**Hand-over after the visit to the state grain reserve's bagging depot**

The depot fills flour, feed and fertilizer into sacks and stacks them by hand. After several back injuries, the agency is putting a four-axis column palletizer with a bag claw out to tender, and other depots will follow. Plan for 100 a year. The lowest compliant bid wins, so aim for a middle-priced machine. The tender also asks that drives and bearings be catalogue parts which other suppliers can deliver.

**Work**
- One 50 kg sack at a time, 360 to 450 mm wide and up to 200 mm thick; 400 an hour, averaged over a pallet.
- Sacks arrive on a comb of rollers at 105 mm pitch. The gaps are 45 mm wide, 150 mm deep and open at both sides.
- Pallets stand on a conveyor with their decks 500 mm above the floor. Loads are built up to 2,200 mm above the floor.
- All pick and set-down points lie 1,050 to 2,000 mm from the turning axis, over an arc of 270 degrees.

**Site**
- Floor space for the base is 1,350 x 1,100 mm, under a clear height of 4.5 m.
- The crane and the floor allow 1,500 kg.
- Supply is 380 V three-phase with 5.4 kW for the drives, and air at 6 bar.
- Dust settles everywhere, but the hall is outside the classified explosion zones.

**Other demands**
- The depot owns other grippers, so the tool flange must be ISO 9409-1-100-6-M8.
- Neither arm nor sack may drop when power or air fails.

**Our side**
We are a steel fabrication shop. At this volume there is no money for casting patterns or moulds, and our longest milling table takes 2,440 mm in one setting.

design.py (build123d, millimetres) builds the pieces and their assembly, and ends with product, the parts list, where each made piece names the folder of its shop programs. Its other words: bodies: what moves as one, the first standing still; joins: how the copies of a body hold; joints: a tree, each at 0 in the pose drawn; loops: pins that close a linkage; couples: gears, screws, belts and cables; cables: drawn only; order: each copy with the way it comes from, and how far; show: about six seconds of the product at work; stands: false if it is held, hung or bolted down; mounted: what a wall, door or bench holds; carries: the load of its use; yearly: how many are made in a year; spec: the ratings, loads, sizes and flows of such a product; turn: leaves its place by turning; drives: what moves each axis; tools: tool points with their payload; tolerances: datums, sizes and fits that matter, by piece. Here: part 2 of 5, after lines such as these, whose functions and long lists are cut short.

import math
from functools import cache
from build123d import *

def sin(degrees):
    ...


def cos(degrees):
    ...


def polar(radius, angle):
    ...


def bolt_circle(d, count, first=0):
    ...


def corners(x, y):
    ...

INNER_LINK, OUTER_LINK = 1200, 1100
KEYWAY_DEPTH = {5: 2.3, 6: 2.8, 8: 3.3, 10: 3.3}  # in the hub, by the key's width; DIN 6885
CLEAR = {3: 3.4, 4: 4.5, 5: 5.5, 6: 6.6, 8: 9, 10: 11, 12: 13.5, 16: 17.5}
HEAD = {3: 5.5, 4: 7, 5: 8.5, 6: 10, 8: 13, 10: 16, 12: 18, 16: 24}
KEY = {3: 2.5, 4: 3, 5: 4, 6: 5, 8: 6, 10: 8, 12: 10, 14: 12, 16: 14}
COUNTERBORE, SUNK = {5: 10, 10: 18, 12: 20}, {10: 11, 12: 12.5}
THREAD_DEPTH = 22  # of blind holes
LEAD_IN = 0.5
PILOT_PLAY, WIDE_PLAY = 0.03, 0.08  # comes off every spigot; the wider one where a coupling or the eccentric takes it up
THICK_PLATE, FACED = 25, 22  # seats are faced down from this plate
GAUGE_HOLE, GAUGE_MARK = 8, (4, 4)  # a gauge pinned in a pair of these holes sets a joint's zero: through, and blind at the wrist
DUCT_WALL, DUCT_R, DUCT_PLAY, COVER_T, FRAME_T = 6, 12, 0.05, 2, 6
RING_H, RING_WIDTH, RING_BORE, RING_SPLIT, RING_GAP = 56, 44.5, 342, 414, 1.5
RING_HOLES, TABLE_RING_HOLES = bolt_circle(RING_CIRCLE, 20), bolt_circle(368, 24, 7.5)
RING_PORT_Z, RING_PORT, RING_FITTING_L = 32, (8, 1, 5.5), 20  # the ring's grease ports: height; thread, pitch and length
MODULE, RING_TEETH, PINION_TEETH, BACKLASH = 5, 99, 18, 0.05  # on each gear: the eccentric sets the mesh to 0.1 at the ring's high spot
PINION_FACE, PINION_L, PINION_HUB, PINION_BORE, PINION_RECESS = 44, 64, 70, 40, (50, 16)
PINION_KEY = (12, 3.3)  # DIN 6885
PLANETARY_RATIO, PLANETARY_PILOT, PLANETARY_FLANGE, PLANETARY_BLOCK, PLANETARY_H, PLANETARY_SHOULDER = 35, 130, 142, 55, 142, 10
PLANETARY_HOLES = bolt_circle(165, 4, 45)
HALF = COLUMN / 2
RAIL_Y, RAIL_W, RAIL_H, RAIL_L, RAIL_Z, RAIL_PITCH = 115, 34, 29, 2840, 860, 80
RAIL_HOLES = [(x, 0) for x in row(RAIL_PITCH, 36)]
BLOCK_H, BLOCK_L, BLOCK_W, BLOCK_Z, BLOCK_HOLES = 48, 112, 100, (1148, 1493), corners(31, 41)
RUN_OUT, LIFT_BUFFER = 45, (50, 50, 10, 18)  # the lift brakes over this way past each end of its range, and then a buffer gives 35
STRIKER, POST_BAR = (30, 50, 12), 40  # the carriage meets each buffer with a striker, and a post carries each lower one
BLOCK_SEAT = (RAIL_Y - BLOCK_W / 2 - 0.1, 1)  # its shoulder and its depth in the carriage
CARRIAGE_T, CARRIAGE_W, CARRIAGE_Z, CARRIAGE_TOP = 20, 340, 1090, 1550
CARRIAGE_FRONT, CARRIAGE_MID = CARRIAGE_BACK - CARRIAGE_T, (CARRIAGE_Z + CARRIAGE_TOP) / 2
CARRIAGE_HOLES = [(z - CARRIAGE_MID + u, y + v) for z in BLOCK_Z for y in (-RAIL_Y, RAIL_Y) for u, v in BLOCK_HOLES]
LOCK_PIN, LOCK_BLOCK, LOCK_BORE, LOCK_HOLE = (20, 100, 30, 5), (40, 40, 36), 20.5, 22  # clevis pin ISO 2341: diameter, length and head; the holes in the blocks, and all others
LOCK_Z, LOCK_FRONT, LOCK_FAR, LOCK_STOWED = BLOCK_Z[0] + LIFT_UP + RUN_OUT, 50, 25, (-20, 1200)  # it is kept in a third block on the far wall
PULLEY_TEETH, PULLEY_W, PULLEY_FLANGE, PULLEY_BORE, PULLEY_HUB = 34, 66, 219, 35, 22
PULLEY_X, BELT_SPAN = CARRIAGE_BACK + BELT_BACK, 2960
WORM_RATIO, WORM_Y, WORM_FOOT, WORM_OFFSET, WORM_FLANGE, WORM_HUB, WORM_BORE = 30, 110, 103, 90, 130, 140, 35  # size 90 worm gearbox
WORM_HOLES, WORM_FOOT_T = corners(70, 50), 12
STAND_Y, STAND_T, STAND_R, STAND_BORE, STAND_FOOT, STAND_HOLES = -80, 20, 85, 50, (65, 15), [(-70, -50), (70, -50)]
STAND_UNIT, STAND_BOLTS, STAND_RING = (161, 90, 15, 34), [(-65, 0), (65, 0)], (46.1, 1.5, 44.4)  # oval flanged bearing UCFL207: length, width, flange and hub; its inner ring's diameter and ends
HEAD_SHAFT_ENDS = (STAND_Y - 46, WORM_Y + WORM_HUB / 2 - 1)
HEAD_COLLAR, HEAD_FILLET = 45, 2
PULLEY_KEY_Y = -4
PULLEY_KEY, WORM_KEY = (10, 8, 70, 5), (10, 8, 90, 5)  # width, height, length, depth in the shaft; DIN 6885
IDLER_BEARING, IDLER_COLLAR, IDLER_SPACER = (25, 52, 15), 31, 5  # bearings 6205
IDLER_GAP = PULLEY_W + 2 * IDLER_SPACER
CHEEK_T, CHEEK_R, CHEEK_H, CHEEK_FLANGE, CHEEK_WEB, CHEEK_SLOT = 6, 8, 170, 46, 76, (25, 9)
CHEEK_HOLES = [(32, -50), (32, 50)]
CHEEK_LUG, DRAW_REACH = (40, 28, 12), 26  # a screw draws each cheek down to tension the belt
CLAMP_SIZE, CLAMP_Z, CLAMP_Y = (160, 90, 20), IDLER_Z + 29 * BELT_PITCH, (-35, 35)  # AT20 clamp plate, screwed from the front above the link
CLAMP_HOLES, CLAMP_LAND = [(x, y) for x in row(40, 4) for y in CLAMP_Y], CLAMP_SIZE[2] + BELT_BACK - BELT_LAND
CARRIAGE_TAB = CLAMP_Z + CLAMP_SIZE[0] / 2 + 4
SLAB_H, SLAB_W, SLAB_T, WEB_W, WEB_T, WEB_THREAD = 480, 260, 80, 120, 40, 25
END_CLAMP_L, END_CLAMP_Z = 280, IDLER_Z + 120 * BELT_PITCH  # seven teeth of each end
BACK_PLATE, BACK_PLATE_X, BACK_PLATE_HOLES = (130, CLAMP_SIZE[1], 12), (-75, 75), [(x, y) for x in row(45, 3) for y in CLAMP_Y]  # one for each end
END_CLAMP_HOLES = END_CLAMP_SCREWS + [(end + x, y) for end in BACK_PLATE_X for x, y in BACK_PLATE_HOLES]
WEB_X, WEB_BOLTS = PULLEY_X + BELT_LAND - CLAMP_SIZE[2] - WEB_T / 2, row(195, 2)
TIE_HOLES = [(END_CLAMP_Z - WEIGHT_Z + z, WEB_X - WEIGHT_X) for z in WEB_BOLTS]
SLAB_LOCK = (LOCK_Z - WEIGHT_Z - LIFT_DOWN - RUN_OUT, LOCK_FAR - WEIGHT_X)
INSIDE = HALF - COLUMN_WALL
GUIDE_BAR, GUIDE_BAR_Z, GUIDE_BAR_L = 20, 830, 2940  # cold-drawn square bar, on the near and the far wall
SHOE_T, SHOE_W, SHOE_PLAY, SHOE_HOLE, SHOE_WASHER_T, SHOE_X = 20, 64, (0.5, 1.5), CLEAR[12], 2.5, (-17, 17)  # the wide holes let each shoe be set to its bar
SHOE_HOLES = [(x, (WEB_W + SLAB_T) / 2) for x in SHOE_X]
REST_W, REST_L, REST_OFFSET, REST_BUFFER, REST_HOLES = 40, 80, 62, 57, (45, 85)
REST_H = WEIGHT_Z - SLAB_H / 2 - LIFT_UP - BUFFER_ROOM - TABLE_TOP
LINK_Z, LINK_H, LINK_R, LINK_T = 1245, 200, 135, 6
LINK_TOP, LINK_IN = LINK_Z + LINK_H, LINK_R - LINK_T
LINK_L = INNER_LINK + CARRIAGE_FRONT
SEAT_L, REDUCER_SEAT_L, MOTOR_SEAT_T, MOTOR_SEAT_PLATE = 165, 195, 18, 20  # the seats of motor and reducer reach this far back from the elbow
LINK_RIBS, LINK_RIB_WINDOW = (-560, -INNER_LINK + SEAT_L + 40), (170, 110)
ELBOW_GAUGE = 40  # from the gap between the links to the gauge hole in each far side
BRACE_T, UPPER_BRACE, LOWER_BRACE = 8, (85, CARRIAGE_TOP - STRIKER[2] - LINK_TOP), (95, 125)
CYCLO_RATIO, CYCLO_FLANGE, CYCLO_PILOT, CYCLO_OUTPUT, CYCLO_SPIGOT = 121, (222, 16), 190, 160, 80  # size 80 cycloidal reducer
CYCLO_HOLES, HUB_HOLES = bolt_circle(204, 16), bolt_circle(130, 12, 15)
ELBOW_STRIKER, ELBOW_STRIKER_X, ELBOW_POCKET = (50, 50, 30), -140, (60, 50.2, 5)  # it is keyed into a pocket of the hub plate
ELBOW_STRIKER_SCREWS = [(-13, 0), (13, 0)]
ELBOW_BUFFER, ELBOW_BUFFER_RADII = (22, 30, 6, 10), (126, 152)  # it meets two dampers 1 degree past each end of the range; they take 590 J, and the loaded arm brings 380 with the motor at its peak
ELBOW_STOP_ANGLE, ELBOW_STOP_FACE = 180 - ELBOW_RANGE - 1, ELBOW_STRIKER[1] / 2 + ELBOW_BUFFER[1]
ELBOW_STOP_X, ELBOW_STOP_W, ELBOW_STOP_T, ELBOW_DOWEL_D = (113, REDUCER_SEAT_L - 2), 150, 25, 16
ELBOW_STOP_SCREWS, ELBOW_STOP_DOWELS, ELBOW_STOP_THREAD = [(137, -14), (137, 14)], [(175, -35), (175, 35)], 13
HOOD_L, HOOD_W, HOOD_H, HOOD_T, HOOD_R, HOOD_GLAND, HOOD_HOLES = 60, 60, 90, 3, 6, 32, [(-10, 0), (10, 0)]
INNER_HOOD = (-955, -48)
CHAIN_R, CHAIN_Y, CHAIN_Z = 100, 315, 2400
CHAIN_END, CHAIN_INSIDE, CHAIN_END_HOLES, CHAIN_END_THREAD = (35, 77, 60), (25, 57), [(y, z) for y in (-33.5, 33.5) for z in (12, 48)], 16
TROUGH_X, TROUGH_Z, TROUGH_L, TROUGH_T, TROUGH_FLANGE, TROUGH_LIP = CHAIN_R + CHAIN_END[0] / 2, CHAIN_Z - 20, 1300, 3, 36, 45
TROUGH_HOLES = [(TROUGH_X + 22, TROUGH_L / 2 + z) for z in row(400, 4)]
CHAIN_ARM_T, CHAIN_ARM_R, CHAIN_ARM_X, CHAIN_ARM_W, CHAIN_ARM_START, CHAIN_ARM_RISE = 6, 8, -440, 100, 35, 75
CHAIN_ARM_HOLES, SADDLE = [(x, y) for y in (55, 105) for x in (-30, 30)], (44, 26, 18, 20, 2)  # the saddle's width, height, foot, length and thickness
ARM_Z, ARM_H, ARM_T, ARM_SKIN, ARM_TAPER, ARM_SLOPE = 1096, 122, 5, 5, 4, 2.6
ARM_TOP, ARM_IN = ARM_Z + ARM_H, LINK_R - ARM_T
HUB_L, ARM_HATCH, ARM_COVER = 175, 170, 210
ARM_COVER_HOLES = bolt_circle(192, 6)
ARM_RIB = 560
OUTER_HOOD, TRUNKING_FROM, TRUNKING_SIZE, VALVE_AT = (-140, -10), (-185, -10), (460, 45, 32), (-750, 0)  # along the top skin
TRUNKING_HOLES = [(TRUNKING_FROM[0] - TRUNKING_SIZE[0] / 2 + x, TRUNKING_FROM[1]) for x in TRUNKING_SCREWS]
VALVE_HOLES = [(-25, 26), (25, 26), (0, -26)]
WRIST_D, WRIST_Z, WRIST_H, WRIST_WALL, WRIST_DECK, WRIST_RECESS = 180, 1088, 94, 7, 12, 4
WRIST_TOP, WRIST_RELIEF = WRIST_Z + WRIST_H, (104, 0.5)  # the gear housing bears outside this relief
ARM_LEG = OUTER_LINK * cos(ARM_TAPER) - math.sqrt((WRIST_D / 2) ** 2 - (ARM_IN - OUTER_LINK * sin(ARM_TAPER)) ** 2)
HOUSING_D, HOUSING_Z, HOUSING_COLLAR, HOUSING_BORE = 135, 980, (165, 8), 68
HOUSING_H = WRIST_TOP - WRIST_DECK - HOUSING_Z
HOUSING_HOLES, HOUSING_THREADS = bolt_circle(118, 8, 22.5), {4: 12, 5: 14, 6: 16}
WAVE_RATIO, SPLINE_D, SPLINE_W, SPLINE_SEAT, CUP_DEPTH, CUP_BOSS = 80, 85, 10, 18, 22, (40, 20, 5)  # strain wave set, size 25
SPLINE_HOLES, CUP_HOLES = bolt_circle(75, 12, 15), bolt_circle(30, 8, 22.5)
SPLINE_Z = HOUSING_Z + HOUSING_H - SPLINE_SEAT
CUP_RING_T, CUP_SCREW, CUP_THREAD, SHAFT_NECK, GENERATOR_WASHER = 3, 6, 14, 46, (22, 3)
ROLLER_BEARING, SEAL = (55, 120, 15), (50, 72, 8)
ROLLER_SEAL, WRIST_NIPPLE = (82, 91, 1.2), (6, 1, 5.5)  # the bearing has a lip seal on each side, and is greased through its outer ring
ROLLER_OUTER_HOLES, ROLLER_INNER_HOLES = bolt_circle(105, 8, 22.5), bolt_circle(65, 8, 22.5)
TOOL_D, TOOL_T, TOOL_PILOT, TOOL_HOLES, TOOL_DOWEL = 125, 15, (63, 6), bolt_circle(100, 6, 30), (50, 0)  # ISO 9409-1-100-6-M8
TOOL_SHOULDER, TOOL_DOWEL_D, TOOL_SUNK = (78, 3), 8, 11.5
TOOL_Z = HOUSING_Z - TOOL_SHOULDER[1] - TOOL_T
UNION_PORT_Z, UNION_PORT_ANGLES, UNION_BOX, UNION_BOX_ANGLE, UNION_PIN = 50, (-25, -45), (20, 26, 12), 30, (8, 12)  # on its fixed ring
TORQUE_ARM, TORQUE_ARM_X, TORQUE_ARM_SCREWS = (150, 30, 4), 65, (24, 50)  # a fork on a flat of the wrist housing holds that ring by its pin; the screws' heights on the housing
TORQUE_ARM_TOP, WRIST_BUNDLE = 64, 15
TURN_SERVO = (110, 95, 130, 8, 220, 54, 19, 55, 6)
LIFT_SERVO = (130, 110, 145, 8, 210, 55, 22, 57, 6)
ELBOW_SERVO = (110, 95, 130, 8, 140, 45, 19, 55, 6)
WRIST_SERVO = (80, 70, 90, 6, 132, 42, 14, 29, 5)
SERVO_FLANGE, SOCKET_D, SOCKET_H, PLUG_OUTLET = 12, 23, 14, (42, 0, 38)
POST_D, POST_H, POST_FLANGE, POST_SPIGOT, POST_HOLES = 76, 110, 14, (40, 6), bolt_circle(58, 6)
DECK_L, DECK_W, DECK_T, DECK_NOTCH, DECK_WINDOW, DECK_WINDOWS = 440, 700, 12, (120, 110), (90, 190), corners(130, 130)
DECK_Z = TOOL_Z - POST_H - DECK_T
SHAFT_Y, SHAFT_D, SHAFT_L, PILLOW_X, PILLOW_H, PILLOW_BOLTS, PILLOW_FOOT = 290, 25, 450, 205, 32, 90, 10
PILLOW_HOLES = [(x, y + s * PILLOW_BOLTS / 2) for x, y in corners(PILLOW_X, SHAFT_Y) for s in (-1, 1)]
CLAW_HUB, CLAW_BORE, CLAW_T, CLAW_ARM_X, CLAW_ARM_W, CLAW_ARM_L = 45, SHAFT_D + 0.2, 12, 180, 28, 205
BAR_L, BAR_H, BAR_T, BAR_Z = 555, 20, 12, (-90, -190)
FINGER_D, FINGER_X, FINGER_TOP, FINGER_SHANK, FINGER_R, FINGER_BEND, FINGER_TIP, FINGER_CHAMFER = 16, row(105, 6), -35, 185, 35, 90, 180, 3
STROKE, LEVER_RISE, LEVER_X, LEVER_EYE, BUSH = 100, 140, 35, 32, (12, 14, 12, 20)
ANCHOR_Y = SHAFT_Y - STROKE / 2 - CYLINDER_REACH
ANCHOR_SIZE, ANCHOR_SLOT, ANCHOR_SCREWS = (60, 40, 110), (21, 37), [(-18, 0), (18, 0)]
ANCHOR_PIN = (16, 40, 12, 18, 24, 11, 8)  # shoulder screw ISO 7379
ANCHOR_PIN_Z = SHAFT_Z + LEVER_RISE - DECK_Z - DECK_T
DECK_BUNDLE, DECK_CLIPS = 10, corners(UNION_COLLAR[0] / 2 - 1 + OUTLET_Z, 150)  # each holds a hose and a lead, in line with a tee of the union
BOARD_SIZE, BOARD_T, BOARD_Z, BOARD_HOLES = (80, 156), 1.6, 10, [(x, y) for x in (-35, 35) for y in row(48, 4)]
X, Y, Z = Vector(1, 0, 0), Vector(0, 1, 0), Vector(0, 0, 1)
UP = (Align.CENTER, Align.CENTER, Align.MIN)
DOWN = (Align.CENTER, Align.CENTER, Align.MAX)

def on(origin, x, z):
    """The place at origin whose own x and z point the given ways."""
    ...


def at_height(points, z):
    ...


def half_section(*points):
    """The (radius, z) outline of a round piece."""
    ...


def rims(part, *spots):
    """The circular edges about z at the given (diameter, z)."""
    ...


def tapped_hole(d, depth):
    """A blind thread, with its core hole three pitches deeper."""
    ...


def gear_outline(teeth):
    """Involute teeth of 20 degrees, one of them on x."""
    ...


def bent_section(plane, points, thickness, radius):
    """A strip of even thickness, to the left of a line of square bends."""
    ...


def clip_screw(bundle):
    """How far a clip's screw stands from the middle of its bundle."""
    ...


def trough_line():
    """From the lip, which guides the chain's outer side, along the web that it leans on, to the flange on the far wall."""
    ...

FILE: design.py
def make_chain_trough():
    with BuildPart() as trough:
        extrude(bent_section(Plane.XY, trough_line(), TROUGH_T, TROUGH_T), amount=TROUGH_L, dir=Z)
        with Locations(*[on((x, HALF, z), X, Y) for x, z in TROUGH_HOLES]):
            Hole(CLEAR[6] / 2, TROUGH_T)
        with Locations(*[on((TROUGH_X, CHAIN_Y + y, CHAIN_Z - TROUGH_Z + z), Y, X) for y, z in CHAIN_END_HOLES]):
            Hole(CLEAR[5] / 2, TROUGH_T)
    return trough.part


# Lift drive

def make_bearing_stand():
    """An arch round the shaft at the origin; the flanged bearing lies on z = STAND_T, and finds its place in the play of its bolts."""
    with BuildPart() as stand:
        with BuildSketch():
            Circle(STAND_R)
            Rectangle(2 * STAND_R, WORM_FOOT - STAND_FOOT[1], align=(Align.CENTER, Align.MAX))
        extrude(amount=STAND_T)
        Hole(STAND_BORE / 2)
        with Locations(*STAND_BOLTS):
            Hole(14 / 2)
    return stand.part


def make_stand_foot():
    with BuildPart() as foot:
        Box(2 * STAND_R, *STAND_FOOT, align=(Align.CENTER, Align.MAX, Align.MIN))
        fillet(foot.edges().filter_by(Axis.Z).group_by(Axis.Y)[0], 6)
        with Locations(*STAND_HOLES):
            Hole(CLEAR[10] / 2)
    return foot.part


def head_shaft_steps():
    """Diameter and end of each length: the seat of bearing and pulley, the collar, and the worm wheel's seat."""
    return [(PULLEY_BORE - 0.03, PULLEY_W / 2), (HEAD_COLLAR, WORM_Y - WORM_HUB / 2), (WORM_BORE - 0.03, HEAD_SHAFT_ENDS[1])]


def head_shaft_keys():
    return [(PULLEY_KEY, PULLEY_BORE, PULLEY_KEY_Y), (WORM_KEY, WORM_BORE, WORM_Y)]


def make_head_shaft():
    steps, (start, end) = head_shaft_steps(), HEAD_SHAFT_ENDS
    with BuildPart() as shaft:
        for (d, to), low in zip(steps, [start] + [to for _, to in steps]):
            with Locations((0, 0, low)):
                Cylinder(d / 2, to - low, align=UP)
        chamfer(rims(shaft, (steps[0][0], start), (steps[2][0], end)), 1)
        fillet(rims(shaft, (steps[2][0], steps[1][1])), HEAD_FILLET)
        for (width, _, length, depth), d, z in head_shaft_keys():
            with BuildSketch(Plane((d / 2 - depth, 0, z), x_dir=Z, z_dir=X)):
                SlotOverall(length, width)
            extrude(amount=depth, mode=Mode.SUBTRACT)
        with Locations((0, 0, end)):
            tapped_hole(10, THREAD_DEPTH)
    return shaft.part


def make_idler_axle():
    d = IDLER_BEARING[0] - 0.02
    with BuildPart() as axle:
        Cylinder(d / 2, IDLER_GAP)
        chamfer(axle.edges().filter_by(GeomType.CIRCLE), LEAD_IN)
        Cylinder(IDLER_COLLAR / 2, PULLEY_W - 2 * IDLER_BEARING[2])
        with Locations(*[on((0, 0, s * IDLER_GAP / 2), X, s * Z) for s in (-1, 1)]):
            tapped_hole(10, THREAD_DEPTH)
    return axle.part


def make_idler_spacer():
    with BuildPart() as spacer:
        Cylinder(IDLER_COLLAR / 2, IDLER_SPACER, align=UP)
        Hole((IDLER_BEARING[0] + 0.2) / 2)
    return spacer.part


def make_idler_cheek():
    """Its flange lies on z = 0 and runs along x; the web reaches into the column. The slots tension the belt."""
    with BuildPart() as cheek:
        extrude(bent_section(Plane.XZ, [(CHEEK_T, CHEEK_T - CHEEK_WEB), (CHEEK_T, 0), (CHEEK_FLANGE, 0)], CHEEK_T, CHEEK_R), amount=CHEEK_H / 2, both=True)
        with BuildSketch():
            with Locations(*CHEEK_HOLES):
                SlotOverall(*CHEEK_SLOT, rotation=90)
        extrude(amount=CHEEK_T, mode=Mode.SUBTRACT)
        with Locations(on((0, 0, -HALF - PULLEY_X), Y, X)):
            Hole(CLEAR[10] / 2)
    return cheek.part


def make_cheek_lug():
    with BuildPart() as lug:
        Box(*CHEEK_LUG, align=(Align.MAX, Align.CENTER, Align.MIN))
        fillet(lug.edges().filter_by(Axis.Z).group_by(Axis.X)[0], 6)
        with Locations((-DRAW_REACH, 0)):
            Hole(CLEAR[10] / 2)
    return lug.part


def make_weight_slab():
    """Lies with its height along x."""
    with BuildPart() as slab:
        Box(SLAB_H, SLAB_W, SLAB_T, align=UP)
        with Locations(*TIE_HOLES):
            Hole(CLEAR[16] / 2)
        with Locations(SLAB_LOCK):
            Hole(LOCK_HOLE / 2)
        with Locations(*[on((s * SLAB_H / 2, y, SLAB_T / 2), Y, s * X) for s in (-1, 1) for y in SHOE_X]):
            tapped_hole(10, THREAD_DEPTH)
    return slab.part


def make_weight_web():
    """Lies with its height along x; the belt's clamp lies on z = WEB_T, and a slab on each long side."""
    with BuildPart() as web:
        Box(END_CLAMP_L, WEB_W, WEB_T, align=UP)
        with at_height(END_CLAMP_HOLES, WEB_T):
            tapped_hole(8, THREAD_DEPTH)
        with Locations(*[on((x, s * WEB_W / 2, WEB_T / 2), X, s * Y) for x in WEB_BOLTS for s in (-1, 1)]):
            tapped_hole(16, WEB_THREAD)
    return web.part


def make_back_plate():
    """Presses one end of the belt into the clamp's teeth."""
    with BuildPart() as plate:
        with BuildSketch():
            RectangleRounded(*BACK_PLATE[:2], 4)
        extrude(amount=BACK_PLATE[2])
        with Locations(*BACK_PLATE_HOLES):
            Hole(CLEAR[8] / 2)
    return plate.part


def make_weight_shoe():
    """A fork round the guide bar, which lies toward y."""
    side, floor = SHOE_PLAY
    with BuildPart() as shoe:
        with BuildSketch():
            with Locations((0, SHOE_HOLES[0][1] - 20)):
                RectangleRounded(SHOE_W, INSIDE - 8 - SHOE_HOLES[0][1] + 20, 4, align=(Align.CENTER, Align.MIN))
            with Locations((0, INSIDE - GUIDE_BAR - floor)):
                RectangleRounded(GUIDE_BAR + 2 * side, 2 * GUIDE_BAR, 1, align=(Align.CENTER, Align.MIN), mode=Mode.SUBTRACT)
        extrude(amount=SHOE_T)
        with Locations(*SHOE_HOLES):
            Hole(SHOE_HOLE / 2)
    return shoe.part


def make_weight_rest():
    """Stands on the turntable, and is screwed to the wall at y = 0. It carries a buffer, and keeps the weight in while the column is raised."""
    with BuildPart() as rest:
        Box(REST_W, REST_L, REST_H, align=(Align.CENTER, Align.MAX, Align.MIN))
        with Locations((0, -REST_BUFFER, REST_H)):
            tapped_hole(LIFT_BUFFER[2], THREAD_DEPTH)
        with Locations(*[on((0, 0, z), X, Y) for z in REST_HOLES]):
            tapped_hole(8, THREAD_DEPTH)
    return rest.part


# Carriage and inner link

def carriage_clamp_holes():
    return [(CLAMP_Z - CARRIAGE_MID + x, y) for x, y in CLAMP_HOLES]


def make_carriage_plate():
    """Lies with its height along x and its back up."""
    with BuildPart() as plate:
        with BuildSketch():
            RectangleRounded(CARRIAGE_TOP - CARRIAGE_Z, CARRIAGE_W, 8)
            RectangleRounded(CARRIAGE_TAB - CARRIAGE_MID, CLAMP_SIZE[1] + 10, 8, align=(Align.MIN, Align.CENTER))  # a tab for the belt's clamp
        extrude(amount=CARRIAGE_T)
        with at_height([(0, s * (BLOCK_SEAT[0] + BLOCK_W)) for s in (-1, 1)], CARRIAGE_T):
            Box(CARRIAGE_TOP - CARRIAGE_Z, 2 * BLOCK_W, BLOCK_SEAT[1], align=DOWN, mode=Mode.SUBTRACT)
        with Locations(*CARRIAGE_HOLES):
            Hole(CLEAR[10] / 2)
        with Locations(*carriage_clamp_holes()):
            Hole(CLEAR[8] / 2)
        with Locations((BLOCK_Z[0] - CARRIAGE_MID, -LOCK_FRONT)):
            Hole(LOCK_HOLE / 2)
    return plate.part


def make_striker():
    with BuildPart() as striker:
        Box(*STRIKER, align=(Align.MAX, Align.CENTER, Align.MIN))
        fillet(striker.edges().filter_by(Axis.Z).group_by(Axis.X)[0], 10)
    return striker.part


def make_inner_wrap():
    """Both sides and the round nose of the inner link, about the elbow axis."""
    with BuildPart() as wrap:
        with BuildSketch():
            for radius, mode in ((LINK_R, Mode.ADD), (LINK_IN, Mode.SUBTRACT)):
                Circle(radius, mode=mode)
                Rectangle(LINK_L, 2 * radius, align=(Align.MIN, Align.CENTER), mode=mode)
        extrude(amount=LINK_H)
        with Locations(on((0, LINK_R, ELBOW_GAUGE), X, Y)):
            Hole(GAUGE_HOLE / 2, 2 * LINK_T)
    return wrap.part


def make_inner_bottom():
    with BuildPart() as skin:
        Box(LINK_L - REDUCER_SEAT_L, 2 * LINK_IN, LINK_T, align=(Align.MAX, Align.CENTER, Align.MIN))
    return skin.part


def inner_top_threads():
    """The tapped holes of the top skin, from the link's root."""
    return {5: [(INNER_HOOD[0] - CARRIAGE_FRONT + x, INNER_HOOD[1] + y) for x, y in HOOD_HOLES],
            6: [(CHAIN_ARM_X - CARRIAGE_FRONT + x, y) for x, y in CHAIN_ARM_HOLES]}


def make_inner_top():
    with BuildPart() as skin:
        Box(LINK_L - SEAT_L, 2 * LINK_IN, LINK_T, align=(Align.MAX, Align.CENTER, Align.MIN))
        for d, spots in inner_top_threads().items():
            with Locations(*spots):
                Hole(d / 2)
    return skin.part


def make_inner_rib():
    with BuildPart() as rib:
        with BuildSketch() as outline:
            Rectangle(2 * LINK_IN, LINK_H - 2 * LINK_T)
            chamfer(outline.vertices(), 10)
            RectangleRounded(*LINK_RIB_WINDOW, 30, mode=Mode.SUBTRACT)
        extrude(amount=LINK_T)
    return rib.part


def brace(length, height):
    with BuildPart() as plate:
        with BuildSketch():
            Polygon((0, 0), (length, 0), (length, 6), (6, height), (0, height), align=None)
        extrude(amount=BRACE_T)
    return plate.part


def make_upper_brace():
    return brace(*UPPER_BRACE)


def make_lower_brace():
    return brace(*LOWER_BRACE)


def nose_outline(length):
    with BuildSketch() as outline:
        Circle(LINK_IN)
        Rectangle(length, 2 * LINK_IN, align=(Align.MIN, Align.CENTER))
    return outline.sketch


def make_reducer_seat():
    """The reducer's flange lies on z = FACED, which looks down in the link."""
    with BuildPart() as seat:
        extrude(nose_outline(REDUCER_SEAT_L), amount=FACED)
        with Locations((0, 0, FACED)):
            CounterSinkHole(CYCLO_PILOT / 2, CYCLO_PILOT / 2 + LEAD_IN, counter_sink_angle=90)
        for d, spots in ((8, CYCLO_HOLES), (10, ELBOW_STOP_SCREWS), (ELBOW_DOWEL_D, ELBOW_STOP_DOWELS)):
            with Locations(*spots):
                Hole(d / 2)
    return seat.part


def elbow_buffer_seats():
    """Two on each slanted face of the elbow's stop; they point along the striker's way."""
    return [Rot(0, 0, s * ELBOW_STOP_ANGLE) * on((radius, -s * ELBOW_STOP_FACE, ELBOW_STOP_T / 2), X, s * Y) for s in (-1, 1) for radius in ELBOW_BUFFER_RADII]


def make_elbow_stop():
    """Lies on the reducer's seat, between the links; z looks down."""
    inner, outer = ELBOW_STOP_X
    with BuildPart() as stop:
        with Locations((inner, 0)):
            Box(outer - inner, ELBOW_STOP_W, ELBOW_STOP_T, align=(Align.MIN, Align.CENTER, Align.MIN))
        with Locations(*elbow_buffer_seats()):
            Box(ELBOW_STOP_W, 2 * ELBOW_STOP_T, ELBOW_STOP_FACE, align=UP, mode=Mode.SUBTRACT)
            tapped_hole(ELBOW_BUFFER[2], ELBOW_STOP_THREAD)
        with at_height(ELBOW_STOP_SCREWS, ELBOW_STOP_T):
            CounterBoreHole(CLEAR[10] / 2, COUNTERBORE[10] / 2, SUNK[10])
        with Locations(*ELBOW_STOP_DOWELS):
            Hole(ELBOW_DOWEL_D / 2)
    return stop.part


def servo_holes(servo):
    return bolt_circle(servo[2], 4, 45)


def make_motor_seat():
    with BuildPart() as seat:
        extrude(nose_outline(SEAT_L), amount=MOTOR_SEAT_T)
        with Locations((0, 0, MOTOR_SEAT_T)):
            CounterSinkHole(ELBOW_SERVO[1] / 2, ELBOW_SERVO[1] / 2 + LEAD_IN, counter_sink_angle=90)
        with Locations(*servo_holes(ELBOW_SERVO)):
            Hole(ELBOW_SERVO[3] / 2)
    return seat.part


def loop_arm_line():
    """The arm's underside, and the back of the upright at its end."""
    back = CHAIN_END[0] / 2 - CHAIN_R + CHAIN_ARM_T - CHAIN_ARM_X
    return [(-CHAIN_ARM_W / 2, 0), (back, 0), (back, CHAIN_ARM_RISE + CHAIN_END[2])]


def make_loop_arm():
    """Reaches from the link's top round the column, to the moving end of the energy chain."""
    half, (back, top) = CHAIN_ARM_W / 2, loop_arm_line()[-1]
    with BuildPart() as arm:
        extrude(bent_section(Plane.XZ.offset(-CHAIN_Y - half), loop_arm_line(), CHAIN_ARM_T, CHAIN_ARM_R), amount=CHAIN_Y + half - CHAIN_ARM_START, dir=-Y)
        with BuildSketch():
            with Locations((half, CHAIN_Y - half)):
                RectangleRounded(2 * back, 2 * CHAIN_Y, 15, align=(Align.MIN, Align.MAX))
        extrude(amount=top, mode=Mode.SUBTRACT)
        fillet(arm.edges().filter_by(Axis.Z).filter_by_position(Axis.X, -half, half).filter_by(lambda edge: edge.center().X < 0 or edge.center().Y < half), 15)
        with Locations(*CHAIN_ARM_HOLES):
            Hole(CLEAR[6] / 2)
        with Locations(*[on((back, CHAIN_Y + y, CHAIN_ARM_RISE + z), Y, X) for y, z in CHAIN_END_HOLES]):
            Hole(CLEAR[5] / 2, CHAIN_ARM_T)
    return arm.part


def make_conduit_hood():
    """A short length of hollow section; its screws are driven through the gland's hole."""
    with BuildPart() as hood:
        with BuildSketch(Plane.YZ):
            with Locations((0, HOOD_H / 2)):
                RectangleRounded(HOOD_W, HOOD_H, HOOD_R)
                RectangleRounded(HOOD_W - 2 * HOOD_T, HOOD_H - 2 * HOOD_T, HOOD_R - HOOD_T, mode=Mode.SUBTRACT)
        extrude(amount=HOOD_L / 2, both=True)
        with Locations((0, 0, HOOD_H)):
            Hole((HOOD_GLAND + 0.5) / 2, HOOD_T)
        with Locations(*HOOD_HOLES):
            Hole(CLEAR[5] / 2, HOOD_T)
    return hood.part


# Outer link: it runs along -x from the elbow axis

def arm_half_width(distance):
    """Half the width between the sides, so far from the elbow."""
    return (ARM_IN - distance * sin(ARM_TAPER)) / cos(ARM_TAPER)


def arm_height(distance):
    return ARM_H - max(distance - HUB_L, 0) * math.tan(math.radians(ARM_SLOPE))


def arm_side():
    """One straight side: (length from the bend, height)."""
    reach = ARM_LEG * cos(ARM_TAPER) + ARM_IN * sin(ARM_TAPER)
    return [(0, 0), (ARM_LEG, 0), (ARM_LEG, arm_height(reach)), ((HUB_L - ARM_IN * sin(ARM_TAPER)) / cos(ARM_TAPER), ARM_H), (0, ARM_H)]


def make_outer_wrap():
    with BuildPart() as wrap:
        with BuildSketch(Plane.XZ.rotated((0, 0, -90 - ARM_TAPER))):
            with Locations((ARM_IN, 0)):
                Rectangle(ARM_T, ARM_H, align=Align.MIN)
        revolve(axis=Axis.Z, revolution_arc=180 + 2 * ARM_TAPER)
        for s in (-1, 1):
            along, out = Vector(polar(1, s * (180 + ARM_TAPER))), Vector(polar(1, s * (90 + ARM_TAPER)))
            with BuildSketch(Plane(out * ARM_IN, x_dir=along, z_dir=out * s)):
                Polygon(*arm_side(), align=None)
            extrude(amount=ARM_T, dir=out)
        with Locations(on((0, LINK_R, ARM_H - ELBOW_GAUGE), X, Y)):
            Hole(GAUGE_HOLE / 2, 2 * ARM_T)
    return wrap.part


def arm_plan(length):
    """The room between the sides, from the round end to the given distance."""
    x, y = polar(ARM_IN, 90 + ARM_TAPER)
    with BuildSketch() as plan:
        with BuildLine():
            ThreePointArc((x, -y), (ARM_IN, 0), (x, y))
            Polyline((x, y), (-length, arm_half_width(length)), (-length, -arm_half_width(length)), (x, -y))
        make_face()
    return plan.sketch


def make_outer_bottom():
    with BuildPart() as skin:
        extrude(arm_plan(OUTER_LINK - 70), amount=ARM_SKIN, dir=Z)
        with Locations((-OUTER_LINK, 0)):
            Hole(WRIST_D / 2 + 0.1)
        Hole(ARM_HATCH / 2)  # reaches the hub's screws
        with Locations(*ARM_COVER_HOLES):
            Hole(5 / 2)
    return skin.part


def outer_top_threads():
    return {5: [(OUTER_HOOD[0] + x, OUTER_HOOD[1] + y) for x, y in HOOD_HOLES] + [(VALVE_AT[0] + x, VALVE_AT[1] + y) for x, y in VALVE_HOLES], 4: TRUNKING_HOLES}


def make_outer_top():
    """Its upper face is z = 0, and it begins at the hub plate."""
    wrist, start, end = (OUTER_LINK - HUB_L) / cos(ARM_SLOPE), 0.3, OUTER_LINK - HUB_L - 70
    wide, narrow = [arm_half_width(HUB_L + x * cos(ARM_SLOPE)) for x in (start, end)]
    with BuildPart() as skin:
        with BuildSketch():
            Polygon((-start, -wide), (-start, wide), (-end, narrow), (-end, -narrow), align=None)
            with Locations((-wrist, 0)):
                Circle(WRIST_D / 2 + 0.2, mode=Mode.SUBTRACT)
        extrude(amount=-ARM_SKIN)
        for d, spots in outer_top_threads().items():
            with Locations(*spots):
                Hole(d / 2)
    return skin.part


def make_outer_rib():
    far = ARM_RIB + ARM_SKIN
    with BuildPart() as rib:
        with BuildSketch() as outline:
            Rectangle(2 * arm_half_width(far), arm_height(far) - 2 * ARM_SKIN, align=(Align.CENTER, Align.MIN))
            chamfer(outline.vertices(), 8)
            with Locations((0, arm_height(far) / 2 - ARM_SKIN)):
                SlotOverall(120, 50, mode=Mode.SUBTRACT)
        extrude(amount=ARM_SKIN)
    return rib.part


def make_hub_plate():
    with BuildPart() as plate:
        extrude(arm_plan(HUB_L), amount=FACED, dir=Z)
        with Locations((0, 0, FACED)):
            CounterSinkHole(CYCLO_SPIGOT / 2, CYCLO_SPIGOT / 2 + LEAD_IN, counter_sink_angle=90)
        with Locations(*HUB_HOLES):
            Hole(CLEAR[10] / 2)
        with BuildSketch(Plane.XY.offset(FACED)):
            with Locations((ELBOW_STRIKER_X, 0)):
                RectangleRounded(*ELBOW_POCKET[:2], (ELBOW_POCKET[0] - ELBOW_STRIKER[0]) / 2)
        extrude(amount=-ELBOW_POCKET[2], mode=Mode.SUBTRACT)
        with Locations(*[(ELBOW_STRIKER_X + x, y) for x, y in ELBOW_STRIKER_SCREWS]):
            Hole(10 / 2)
    return plate.part


def make_elbow_striker():
    with BuildPart() as striker:
        Box(*ELBOW_STRIKER, align=UP)
        with at_height(ELBOW_STRIKER_SCREWS, ELBOW_STRIKER[2]):
            CounterBoreHole(CLEAR[10] / 2, COUNTERBORE[10] / 2, SUNK[10])
    return striker.part


def make_hub_cover():
    with BuildPart() as cover:
        Cylinder(ARM_COVER / 2, COVER_T, align=UP)
        with Locations(*ARM_COVER_HOLES):
            Hole(CLEAR[5] / 2)
    return cover.part


# Wrist

def make_wrist_head():
    """A cup, open below: the gear housing centres in its recess and the motor in its deck."""
    pilot, deck, inside = WRIST_SERVO[1], WRIST_H - WRIST_DECK, WRIST_D - 2 * WRIST_WALL
    with BuildPart() as head:
        revolve(half_section((inside / 2, 0), (WRIST_D / 2, 0), (WRIST_D / 2, WRIST_H), (pilot / 2, WRIST_H), (pilot / 2, deck), (HOUSING_D / 2, deck),
                             (HOUSING_D / 2, deck - WRIST_RECESS), (inside / 2, deck - WRIST_RECESS)), Axis.Z)
        Cylinder(WRIST_RELIEF[0] / 2, deck + WRIST_RELIEF[1], align=UP, mode=Mode.SUBTRACT)
        chamfer(rims(head, (WRIST_D, 0), (WRIST_D, WRIST_H)), 2)
        chamfer(rims(head, (pilot, WRIST_H), (HOUSING_D, deck - WRIST_RECESS), (inside, 0)), LEAD_IN)
        with Locations(*HOUSING_HOLES):
            Hole(CLEAR[6] / 2)
        with Locations(*servo_holes(WRIST_SERVO)):
            Hole(WRIST_SERVO[3] / 2)
    return head.part


def wrist_nipple_seat():
    """On the wrist housing, over the grease groove of the bearing."""
    return on((0, (HOUSING_D - WIDE_PLAY) / 2, ROLLER_BEARING[2] / 2), X, Y)

def make_wrist_housing():
    outside, (collar, collar_h), collar_z = HOUSING_D - WIDE_PLAY, HOUSING_COLLAR, WRIST_Z - HOUSING_Z
    bearing_d, bearing_w = ROLLER_BEARING[1:]
    relief, seal_end = 92, bearing_w + 2 + SEAL[2]  # only the bearing's outer ring touches
    with BuildPart() as housing:
        revolve(half_section((bearing_d / 2, 0), (outside / 2, 0), (outside / 2, collar_z), (collar / 2, collar_z), (collar / 2, collar_z + collar_h), (outside / 2, collar_z + collar_h),
                             (outside / 2, HOUSING_H), (SPLINE_D / 2, HOUSING_H), (SPLINE_D / 2, HOUSING_H - SPLINE_SEAT), (HOUSING_BORE / 2, HOUSING_H - SPLINE_SEAT),
                             (HOUSING_BORE / 2, seal_end), (SEAL[1] / 2, seal_end), (SEAL[1] / 2, bearing_w + 2), (relief / 2, bearing_w + 2), (relief / 2, bearing_w),
                             (bearing_d / 2, bearing_w)), Axis.Z)
        chamfer(rims(housing, (outside, 0), (outside, HOUSING_H), (bearing_d, 0), (SPLINE_D, HOUSING_H), (SEAL[1], bearing_w + 2), (collar, collar_z), (collar, collar_z + collar_h)), 0.8)
        with at_height(HOUSING_HOLES, HOUSING_H):
            tapped_hole(6, HOUSING_THREADS[6])
        with at_height(SPLINE_HOLES, HOUSING_H - SPLINE_SEAT):
            tapped_hole(4, HOUSING_THREADS[4])
        with Locations(*[on((x, y, bearing_w), X, -Z) for x, y in ROLLER_OUTER_HOLES]):
            tapped_hole(5, HOUSING_THREADS[5])
        with Locations(on((-outside / 2, 0, bearing_w / 2), Y, -X)):
            Hole(GAUGE_MARK[0] / 2, GAUGE_MARK[1])
        with Locations(wrist_nipple_seat()):
            Hole(WRIST_NIPPLE[0] / 2, (HOUSING_D - bearing_d) / 2 + 1)
        with Locations((TORQUE_ARM_X, 0)):
            Box(HOUSING_D, HOUSING_D, TORQUE_ARM_TOP + 1, align=(Align.MIN, Align.CENTER, Align.MIN), mode=Mode.SUBTRACT)
        with Locations(*[on((TORQUE_ARM_X, 0, z), Y, X) for z in TORQUE_ARM_SCREWS]):
            tapped_hole(6, HOUSING_THREADS[6])
    return housing.part


def make_torque_arm():
    """Its x runs up the wrist housing, from that housing's lower face. The fork leaves the union free to follow its own bearings."""
    (length, width, thickness), pin = TORQUE_ARM, DECK_Z + DECK_T + UNION_PORT_Z - HOUSING_Z
    with BuildPart() as arm:
        with BuildSketch():
            with Locations((TORQUE_ARM_TOP - length / 2, 0)):
                RectangleRounded(length, width, 4)
            SlotCenterPoint((TORQUE_ARM_TOP - length, 0), (pin + 2, 0), UNION_PIN[0] + 0.5, mode=Mode.SUBTRACT)
        extrude(amount=thickness)
        with Locations(*[(z, 0) for z in TORQUE_ARM_SCREWS]):
            Hole(CLEAR[6] / 2)
    return arm.part


def wrist_shaft_steps():
    """Diameter and end of each length, from the tool face up."""
    seat, top = HOUSING_Z - TOOL_Z, SPLINE_Z - CUP_DEPTH - TOOL_Z
    return [(TOOL_D, TOOL_T), (TOOL_SHOULDER[0], seat), (ROLLER_BEARING[0] - 0.02, seat + ROLLER_BEARING[2]), (SEAL[0], seat + 32), (SHAFT_NECK, top - 2), (CUP_BOSS[0], top), (CUP_BOSS[1] - PILOT_PLAY, top + 4)]


def make_wrist_shaft():
    steps = wrist_shaft_steps()
    with BuildPart() as shaft:
        for d, to in steps:
            Cylinder(d / 2, to, align=UP)
        Cylinder(TOOL_PILOT[0] / 2, TOOL_PILOT[1], align=UP, mode=Mode.SUBTRACT)
        chamfer(rims(shaft, (TOOL_D, 0), (TOOL_PILOT[0], 0), steps[0], steps[2], steps[-1]), LEAD_IN)
        chamfer(rims(shaft, steps[3]), 1.5)  # leads into the seal
        with Locations(*[on((x, y, 0), X, -Z) for x, y in ROLLER_INNER_HOLES]):
            CounterBoreHole(CLEAR[5] / 2, COUNTERBORE[5] / 2, TOOL_SUNK, steps[1][1])
        for d, spots in ((8, TOOL_HOLES), (TOOL_DOWEL_D, [TOOL_DOWEL])):
            with Locations(*spots):
                Hole(d / 2)
        with at_height(CUP_HOLES, steps[-2][1]):
            tapped_hole(CUP_SCREW, CUP_THREAD)
        with Locations(on((-TOOL_D / 2, 0, TOOL_T / 2), Y, -X)):
            Hole(GAUGE_MARK[0] / 2, GAUGE_MARK[1])
    return shaft.part


def make_cup_ring():
    """Spreads the screws' load over the flexspline's boss."""
    with BuildPart() as ring:
        Cylinder(CUP_BOSS[0] / 2, CUP_RING_T, align=UP)
        Hole(CUP_BOSS[1] / 2)
        with Locations(*CUP_HOLES):
            Hole(CLEAR[CUP_SCREW] / 2)
    return ring.part


def make_generator_washer():
    """Holds the wave generator on the motor's shaft."""
    with BuildPart() as washer:
        Cylinder(GENERATOR_WASHER[0] / 2, GENERATOR_WASHER[1], align=UP)
        Hole(CLEAR[5] / 2)
    return washer.part


# Claw

def make_hand_post():
    low, high = POST_SPIGOT[0] - PILOT_PLAY, TOOL_PILOT[0] - PILOT_PLAY
    with BuildPart() as post:
        Cylinder(POST_D / 2, POST_H, align=UP)
        Cylinder(low / 2, POST_SPIGOT[1], align=DOWN)
        with Locations((0, 0, POST_H)):
            Cylinder(TOOL_D / 2, POST_FLANGE, align=DOWN)
            Cylinder(high / 2, TOOL_PILOT[1] - 1, align=UP)
        chamfer(rims(post, (low, -POST_SPIGOT[1]), (POST_D, 0), (TOOL_D, POST_H - POST_FLANGE), (TOOL_D, POST_H), (high, POST_H + TOOL_PILOT[1] - 1)), LEAD_IN)
        for d, spots in ((CLEAR[8], TOOL_HOLES), (TOOL_DOWEL_D, [TOOL_DOWEL])):
            with Locations(*spots):
                Hole(d / 2)
        with Locations(*[on((x, y, 0), X, -Z) for x, y in POST_HOLES]):
            tapped_hole(8, THREAD_DEPTH)
    return post.part


def deck_anchor_holes():
    return [(x, s * ANCHOR_Y) for x, _ in ANCHOR_SCREWS for s in (-1, 1)]


def deck_clip_holes():
    return corners(DECK_CLIPS[0][0] - clip_screw(DECK_BUNDLE), DECK_CLIPS[0][1])


def make_hand_deck():
    with BuildPart() as deck:
        with BuildSketch() as outline:
            Rectangle(DECK_L, DECK_W)
            with Locations((0, -DECK_W / 2), (0, DECK_W / 2)):  # the levers swing here
                Rectangle(DECK_NOTCH[0], 2 * DECK_NOTCH[1], mode=Mode.SUBTRACT)
            fillet(outline.vertices(), 10)
            with Locations(*DECK_WINDOWS):
                RectangleRounded(*DECK_WINDOW, 20, mode=Mode.SUBTRACT)
        extrude(amount=DECK_T)
        with Locations((0, 0, DECK_T)):
            CounterSinkHole(POST_SPIGOT[0] / 2, POST_SPIGOT[0] / 2 + LEAD_IN, counter_sink_angle=90)
        for d, spots in ((CLEAR[8], POST_HOLES + deck_anchor_holes()), (8, PILLOW_HOLES), (6, deck_clip_holes())):
            with Locations(*spots):
                Hole(d / 2)
    return deck.part


def make_rod_anchor():
    length, width, height = ANCHOR_SIZE
    with BuildPart() as anchor:
        Box(*ANCHOR_SIZE, align=UP)
        with Locations((0, 0, height)):
            Box(ANCHOR_SLOT[0], width, ANCHOR_SLOT[1], align=DOWN, mode=Mode.SUBTRACT)
        for s, d in ((1, ANCHOR_PIN[0]), (-1, ANCHOR_PIN[2])):  # the shoulder screw passes one cheek and draws the other against the rod eye's ball
            with Locations(on((s * length / 2, 0, ANCHOR_PIN_Z), Y, s * X)):
                Hole(d / 2, length / 2)
        with Locations(*[on((x, y, 0), X, -Z) for x, y in ANCHOR_SCREWS]):
            tapped_hole(8, THREAD_DEPTH)
    return anchor.part


def make_claw_shaft():
    with BuildPart() as shaft:
        Cylinder(SHAFT_D / 2, SHAFT_L)  # cold-drawn and ground bar, h8
        chamfer(shaft.edges().filter_by(GeomType.CIRCLE), 1)
    return shaft.part


def make_claw_arm():
    with BuildPart() as arm:
        with BuildSketch() as outline:
            Rectangle(CLAW_ARM_W, CLAW_ARM_L, align=(Align.CENTER, Align.MAX))
            fillet(outline.vertices().group_by(Axis.Y)[0], 3)
            Circle(CLAW_HUB / 2)
        extrude(amount=CLAW_T)
        Hole(CLAW_BORE / 2)
    return arm.part


def make_claw_lever():
    eye = (STROKE / 2, LEVER_RISE)
    with BuildPart() as lever:
        with BuildSketch():
            Circle(CLAW_HUB / 2)
            SlotCenterPoint((eye[0] / 2, eye[1] / 2), eye, LEVER_EYE)
        extrude(amount=CLAW_T)
        Hole(CLAW_BORE / 2)
        with Locations(eye):
            Hole(BUSH[1] / 2)
    return lever.part


def make_claw_bar():
    with BuildPart() as bar:
        Box(BAR_L, BAR_T, BAR_H)
    return bar.part


def make_claw_finger():
    """Hangs from the origin, and its tip points toward -y."""
    with BuildPart() as finger:
        with BuildLine(Plane.YZ) as path:
            shank = Line((0, 0), (0, -FINGER_SHANK))
            heel = JernArc(shank @ 1, shank % 1, FINGER_R, -FINGER_BEND)
            Line(heel @ 1, heel @ 1 + (heel % 1) * FINGER_TIP)
        with BuildSketch():
            Circle(FINGER_D / 2)
        sweep(path=path.line)
        chamfer([face.edge() for face in finger.faces().filter_by(GeomType.PLANE)], FINGER_CHAMFER)
    return finger.part


def make_signal_board():
    with BuildPart() as board:
        with BuildSketch():
            RectangleRounded(*BOARD_SIZE, 3)
        extrude(amount=BOARD_T)
        with Locations(*BOARD_HOLES):
            Hole(3.2 / 2)
    return board.part


# Standard parts

@cache
def make_screw(standard, d, length):
    """Socket cap, button head, hexagon head or set screw; the shank points to -z."""
    with BuildPart() as screw:
        Cylinder(d / 2, length, align=DOWN)
        chamfer(screw.edges().group_by(Axis.Z)[0], 0.6)
        top, key = 0, KEY[d]
        if standard == "ISO4762":
            top = d
            Cylinder(HEAD[d] / 2, top, align=UP)
            chamfer(screw.edges().group_by(Axis.Z)[-1], d / 10)
        elif standard == "ISO7380":
            top, key = 0.55 * d, 0.62 * d
            revolve(half_section((0, 0), (0.95 * d, 0), (0.95 * d, 0.08 * d), (0.8 * d, 0.3 * d), (0.42 * d, top), (0, top)), Axis.Z)
        elif standard == "ISO4017":
            extrude(hexagon(1.5 * d), amount=0.625 * d)
            return screw.part
        else:
            key = d / 2
        with BuildSketch(Plane.XY.offset(top)):
            RegularPolygon(key / 2, 6, major_radius=False)
        extrude(amount=-0.5 * (top or d), mode=Mode.SUBTRACT)
    return screw.part


def hexagon(across):
    with BuildSketch() as outline:
        RegularPolygon(across / 2, 6, major_radius=False)
    return outline.sketch


@cache
def make_nut(d, across, height):
    with BuildPart() as nut:
        extrude(hexagon(across), amount=height)
        Hole(d / 2)
    return nut.part


@cache
def make_ring(bore, outside, width, *rounded):
    """A washer, or one ring of a ball bearing with the edges of its seat broken."""
    with BuildPart() as ring:
        Cylinder(outside / 2, width, align=UP)
        Hole(bore / 2)
        for d in rounded:
            chamfer(rims(ring, (d, 0), (d, width)), LEAD_IN)
    return ring.part


@cache
def make_dowel(d, length):
    with BuildPart() as dowel:
        Cylinder(d / 2, length, align=UP)
        chamfer(dowel.edges().filter_by(GeomType.CIRCLE), d / 10)
    return dowel.part


def make_key(width, height, length, _):
    with BuildPart() as key:
        with BuildSketch():
            SlotOverall(length - 0.1, width)
        extrude(amount=height)
    return key.part


@cache
def make_buffer(d, height, thread, stud):
    with BuildPart() as buffer:
        Cylinder(d / 2, height, align=UP)
        fillet(buffer.edges().group_by(Axis.Z)[-1], d / 12)
        Cylinder(thread / 2, stud, align=DOWN)
    return buffer.part


def make_grease_nipple(thread, across, socket=0):
    """A bulkhead nipple has a socket for a 6 mm tube behind its thread."""
    d, _, length = thread
    with BuildPart() as nipple:
        revolve(half_section((0, 0), (3, 0), (3, 3), (2.45, 4.4), (2.45, 5.8), (3.25, 6.8), (3.25, 7.9), (1.6, 10.5), (0, 10.5)), Axis.Z)
        extrude(hexagon(across), amount=3)
        Cylinder(d / 2, length, align=DOWN)
        if socket:
            Cylinder(d / 2 - 1, length + socket, align=DOWN)
    return nipple.part


def make_ring_fitting():
    d, _, length = RING_PORT
    with BuildPart() as fitting:
        Cylinder(d / 2, length, align=DOWN)
        Cylinder(11 / 2, RING_FITTING_L, align=UP)
        with BuildSketch(Plane.XY.offset(2)):
            RegularPolygon(12 / 2, 6, major_radius=False)
        extrude(amount=6)
        Hole(3 / 2)
    return fitting.part


def make_service_pin():
    """Its head lies on z = 0."""
    d, length, head, height = LOCK_PIN
    with BuildPart() as pin:
        Cylinder(d / 2 - 0.05, length, align=DOWN)
        chamfer(pin.edges().group_by(Axis.Z)[0], 2)
        Cylinder(head / 2, height, align=UP)
        with Locations(on((0, 0, 8 - length), Y, X)):
            Hole(5 / 2)
    return pin.part


def race(split, gap, middle, size, side):
    r, play = split / 2, 0.03 * side
    return [(r + side * gap / 2, middle - size - play), (r + gap / 2 + size + play, middle), (r + side * gap / 2, middle + size + play)] if side > 0 else \
           [(r - gap / 2, middle - size), (r + gap / 2, middle - size), (r + gap / 2 + size + play, middle), (r + gap / 2, middle + size), (r - gap / 2, middle + size)]


def outer_race(split, gap, outside, low, high, middle, size):
    return half_section((outside / 2, low), ((split + gap) / 2, low), *race(split, gap, middle, size, 1), ((split + gap) / 2, high), (outside / 2, high))


def inner_race(split, gap, bore, low, high, middle, size):
    return half_section((bore / 2, low), ((split - gap) / 2, low), *race(split, gap, middle, size, -1), ((split - gap) / 2, high), (bore / 2, high))


def keyed_bore(d, key, depth):
    """A hub's bore, down from the current place, with its keyway on x."""
    Cylinder(d / 2, depth, align=DOWN, mode=Mode.SUBTRACT)
    Box(d / 2 + KEYWAY_DEPTH[key], key, depth, align=(Align.MIN, Align.CENTER, Align.MAX), mode=Mode.SUBTRACT)


# Servos: the flange lies on z = 0, the shaft points to -z, and both sockets to x

def servo_sockets(servo):
    """The places of the power socket and the encoder socket."""
    frame, body, cap = servo[0], servo[4], servo[5]
    return [on((frame / 2, 0, body - 45), -Z, X), on((0.36 * frame, 0, body + cap / 2), -Z, X)]


def rotor_steps(servo):
    """Diameter, start and end of the journal, the magnets, the brake disc and the encoder disc."""
    frame, body, cap, d = servo[0], servo[4], servo[5], servo[6]
    return [(d + 4, -4, body + cap / 2), (0.5 * frame, 28, body - 50), (0.65 * frame, body - 26, body - 20), (0.4 * frame, body + cap / 2 - 3, body + cap / 2)]


def make_servo_case(servo):
    frame, pilot, _, screw, body, cap = servo[:6]
    with BuildPart() as case:
        Box(frame, frame, body, align=UP)
        chamfer(case.edges().filter_by(Axis.Z), 0.06 * frame)
        with at_height([(x * 1.06, y * 1.06) for x, y in servo_holes(servo)], SERVO_FLANGE):  # ways for the screws
            Cylinder(0.75 * HEAD[screw] + 0.04 * frame, body, align=UP, mode=Mode.SUBTRACT)
        for z in (30, body - 62):  # seams of the end shields
            with BuildSketch(Plane.XY.offset(z)):
                Rectangle(frame, frame)
                Rectangle(frame - 2, frame - 2, mode=Mode.SUBTRACT)
            extrude(amount=1.5, mode=Mode.SUBTRACT)
        with BuildSketch(Plane.XY.offset(body)):  # the encoder's cap
            RectangleRounded(0.72 * frame, 0.72 * frame, 0.2 * frame)
        extrude(amount=cap)
        chamfer(case.edges().group_by(Axis.Z)[-1], 4)
        Cylinder((pilot - PILOT_PLAY) / 2, 3, align=DOWN)
        with Locations(*servo_sockets(servo)):
            Cylinder(SOCKET_D / 2, SOCKET_H, align=UP)
        with Locations(*servo_holes(servo)):
            Hole(CLEAR[screw] / 2, SERVO_FLANGE + 1)
        for k, (d, start, end) in enumerate(rotor_steps(servo)):
            with Locations((0, 0, start - 0.1)):
                Cylinder(d / 2 + (0.5 if k else 0.02), end - start + 0.2, align=UP, mode=Mode.SUBTRACT)
    return case.part


def make_servo_rotor(servo):
    d, length, key = servo[6:]
    with BuildPart() as rotor:
        Cylinder(d / 2, length, align=DOWN)
        chamfer(rotor.edges().group_by(Axis.Z)[0], LEAD_IN)
        for step, start, end in rotor_steps(servo):
            with Locations((0, 0, start)):
                Cylinder(step / 2, end - start, align=UP)
        with BuildSketch(Plane((0, 0, -length / 2 - 3), x_dir=Z, z_dir=X)):
            SlotOverall(length - 12, key)
        extrude(amount=d / 2 + 0.42 * key)
        with Locations(on((0, 0, -length), X, -Z)):
            Cylinder(5 / 2, 13, align=DOWN, mode=Mode.SUBTRACT)
    return rotor.part


def make_motor_plug():
    """A keyed M23 angle plug; its cable leaves along x."""
    reach, _, height = PLUG_OUTLET
    with BuildPart() as plug:
        with Locations((0, 0, 3)):
            Cylinder(14, 20, align=UP)
            Cylinder(12, height + 9, align=UP)
        fillet(plug.edges().group_by(Axis.Z)[-1], 6)
        with Locations(on((0, 0, height), Y, X)):
            Cylinder(10, reach, align=UP)
        Cylinder(SOCKET_D / 2, SOCKET_H, align=UP, mode=Mode.SUBTRACT)
    return plug.part


# Turn drive

def make_slewing_outer_ring():
    with BuildPart() as ring:
        extrude(gear_outline(RING_TEETH), amount=RING_WIDTH, dir=Z)
        revolve(half_section((0, 0), ((RING_SPLIT + RING_GAP) / 2, 0), *race(RING_SPLIT, RING_GAP, RING_H / 2, 8, 1), ((RING_SPLIT + RING_GAP) / 2, RING_H), (0, RING_H)), Axis.Z, mode=Mode.SUBTRACT)
        with at_height(RING_HOLES, RING_WIDTH):
            CounterBoreHole(CLEAR[12] / 2, COUNTERBORE[12] / 2, 13)
    return ring.part


def ring_ports():
    return [on((0, s * RING_BORE / 2, RING_PORT_Z), X, -s * Y) for s in (-1, 1)]


def make_slewing_inner_ring():
    with BuildPart() as ring:
        revolve(inner_race(RING_SPLIT, RING_GAP, RING_BORE, RING_H - RING_WIDTH, RING_H, RING_H / 2, 8), Axis.Z)
        with Locations(*TABLE_RING_HOLES):
            Hole(CLEAR[12] / 2)
        with Locations(*ring_ports()):
            Hole(RING_PORT[0] / 2, 8)
    return ring.part


def make_planetary_flange():
    with BuildPart() as flange:
        Box(PLANETARY_FLANGE, PLANETARY_FLANGE, PLANETARY_BLOCK, align=UP)
        chamfer(flange.edges().filter_by(Axis.Z), 5)
        Cylinder((PLANETARY_PILOT - WIDE_PLAY) / 2, 8, align=DOWN)
        Hole(55.04 / 2)
        with Locations((0, 0, PLANETARY_BLOCK)):
            Hole(86 / 2, 30)
        with Locations(*PLANETARY_HOLES):
            Hole(CLEAR[10] / 2)
    return flange.part


def make_planetary_case():
    with BuildPart() as case:
        with Locations((0, 0, PLANETARY_H)):
            Box(TURN_SERVO[0], TURN_SERVO[0], 22, align=DOWN)
            chamfer(case.edges().filter_by(Axis.Z), 8)
            Cylinder(115 / 2, PLANETARY_H - PLANETARY_BLOCK, align=DOWN)
            CounterBoreHole(36.04 / 2, TURN_SERVO[1] / 2, 4.5)
        with Locations((0, 0, PLANETARY_BLOCK)):
            Hole(86 / 2, 30)
        with at_height(servo_holes(TURN_SERVO), PLANETARY_H):
            Hole(TURN_SERVO[3] / 2, 18)
    return case.part


def make_planetary_output():
    end = PLANETARY_SHOULDER + PINION_L - PINION_RECESS[1] - 1
    with BuildPart() as output:
        revolve(half_section((0, -end), (PINION_BORE / 2, -end), (PINION_BORE / 2, -PLANETARY_SHOULDER), (27.5, -PLANETARY_SHOULDER), (27.5, 25.1), (42.5, 25.1), (42.5, 68), (0, 68)), Axis.Z)
        with BuildSketch(Plane((0, 0, -(end + PLANETARY_SHOULDER) / 2), x_dir=Z, z_dir=X)):
            SlotOverall(45, PINION_KEY[0])
        extrude(amount=PINION_BORE / 2 + 3)
        with Locations(on((0, 0, -end), X, -Z)):
            Cylinder(10 / 2, 24, align=DOWN, mode=Mode.SUBTRACT)
    return output.part


def make_planetary_input():
    with BuildPart() as sun:
        revolve(half_section((0, 68.1), (25, 68.1), (25, 84.9), (18, 84.9), (18, PLANETARY_H - 6), (0, PLANETARY_H - 6)), Axis.Z)
        with Locations((0, 0, PLANETARY_H)):
            keyed_bore(TURN_SERVO[6], TURN_SERVO[8], TURN_SERVO[7] + 0.1)
    return sun.part


# Lift guide and drive

def rail_section(play):
    w, waist, h = RAIL_W / 2 + play, 12.5 + play, RAIL_H
    with BuildSketch(Plane.YZ) as section:
        Polygon((0, -play), (w, -play), (w, 0.45 * h), (waist, 0.58 * h), (waist, 0.68 * h), (w, 0.8 * h), (w, 0.95 * h + play), (w - 0.05 * h, h + play), (0, h + play), align=None)
        mirror(about=Plane.YZ)
    return section.sketch


def make_rail():
    with BuildPart() as rail:
        extrude(rail_section(0), amount=RAIL_L / 2, both=True)
        with at_height(RAIL_HOLES, RAIL_H):
            CounterBoreHole(CLEAR[8] / 2, 14 / 2, 12, RAIL_H)
    return rail.part


def make_guide_block():
    with BuildPart() as block:
        with Locations((0, 0, BLOCK_H)):
            Box(80, 70, BLOCK_H - 7.5, align=DOWN)
            Box(80, BLOCK_W, 18, align=DOWN)
        with Locations((0, 0, 7.5)):  # end caps and seals
            Box(BLOCK_L, 68, BLOCK_H - 10, align=UP)
        extrude(rail_section(0.1), amount=BLOCK_L, both=True, mode=Mode.SUBTRACT)
        with at_height(BLOCK_HOLES, BLOCK_H):
            Hole(10 / 2, 18)
    return block.part


def make_worm_case():
    """The output's axis is y, through the origin; the worm lies above it, along x."""
    top, width, frame = WORM_OFFSET + 45, WORM_HUB - 10, LIFT_SERVO[0]
    motor = on((WORM_FLANGE, 0, WORM_OFFSET), -Y, X)
    with BuildPart() as case:
        with Locations((0, 0, -WORM_FOOT)):
            Box(2 * WORM_FOOT, width, WORM_FOOT + top, align=UP)
        chamfer(case.edges().filter_by(Axis.Y), 8)
        with at_height([(x * 1.2, y * 1.1) for x, y in WORM_HOLES], WORM_FOOT_T - WORM_FOOT):  # ways for the screws
            Box(52, 30, WORM_FOOT + top, align=UP, mode=Mode.SUBTRACT)
        for side in (Plane.XZ.offset(width / 2), Plane.XZ.offset(12 - width / 2)):  # pockets between the ribs
            with BuildSketch(side):
                with Locations((0, (top - WORM_FOOT) / 2)):
                    RectangleRounded(96, WORM_FOOT + top - 2 * WORM_FOOT_T, 10)
                Circle(56, mode=Mode.SUBTRACT)
                Rectangle(10, 2 * top, mode=Mode.SUBTRACT)
            extrude(amount=-12, mode=Mode.SUBTRACT)
        with Locations(motor):
            Box(frame, frame, 14, align=DOWN)
            Cylinder(39, WORM_FLANGE + WORM_FOOT - 20, align=DOWN)
            Cylinder(31, WORM_FLANGE + WORM_FOOT + 3, align=DOWN)
            for d, depth in ((LIFT_SERVO[1], 4.5), (38.04, 66.1), (34, 220.1)):
                Cylinder(d / 2, depth, align=DOWN, mode=Mode.SUBTRACT)
            with Locations(*servo_holes(LIFT_SERVO)):
                Hole(LIFT_SERVO[3] / 2, 14)
        with Locations(on((0, 0, 0), Z, Y)):
            Cylinder(74, 36.2, mode=Mode.SUBTRACT)
            Hole(50.04 / 2)
        with at_height(WORM_HOLES, WORM_FOOT_T - WORM_FOOT):
            Hole(13 / 2, WORM_FOOT_T)
    return case.part


def make_worm():
    with BuildPart() as worm:
        revolve(half_section((0, -220), (16.5, -220), (16.5, -66), (19, -66), (19, -6), (0, -6)), Axis.Z)
        keyed_bore(LIFT_SERVO[6], LIFT_SERVO[8], LIFT_SERVO[7] + 0.1)
    return worm.part


def make_worm_wheel():
    with BuildPart() as wheel:
        Cylinder(73, 36)
        Cylinder(50 / 2, WORM_HUB)
        with Locations((0, 0, WORM_HUB / 2)):
            keyed_bore(WORM_BORE, WORM_KEY[0], WORM_HUB)
        with Locations(on((0, 0, -WORM_HUB / 2), X, -Z)):
            CounterSinkHole(WORM_BORE / 2, WORM_BORE / 2 + HEAD_FILLET, HEAD_FILLET, 90)
    return wheel.part
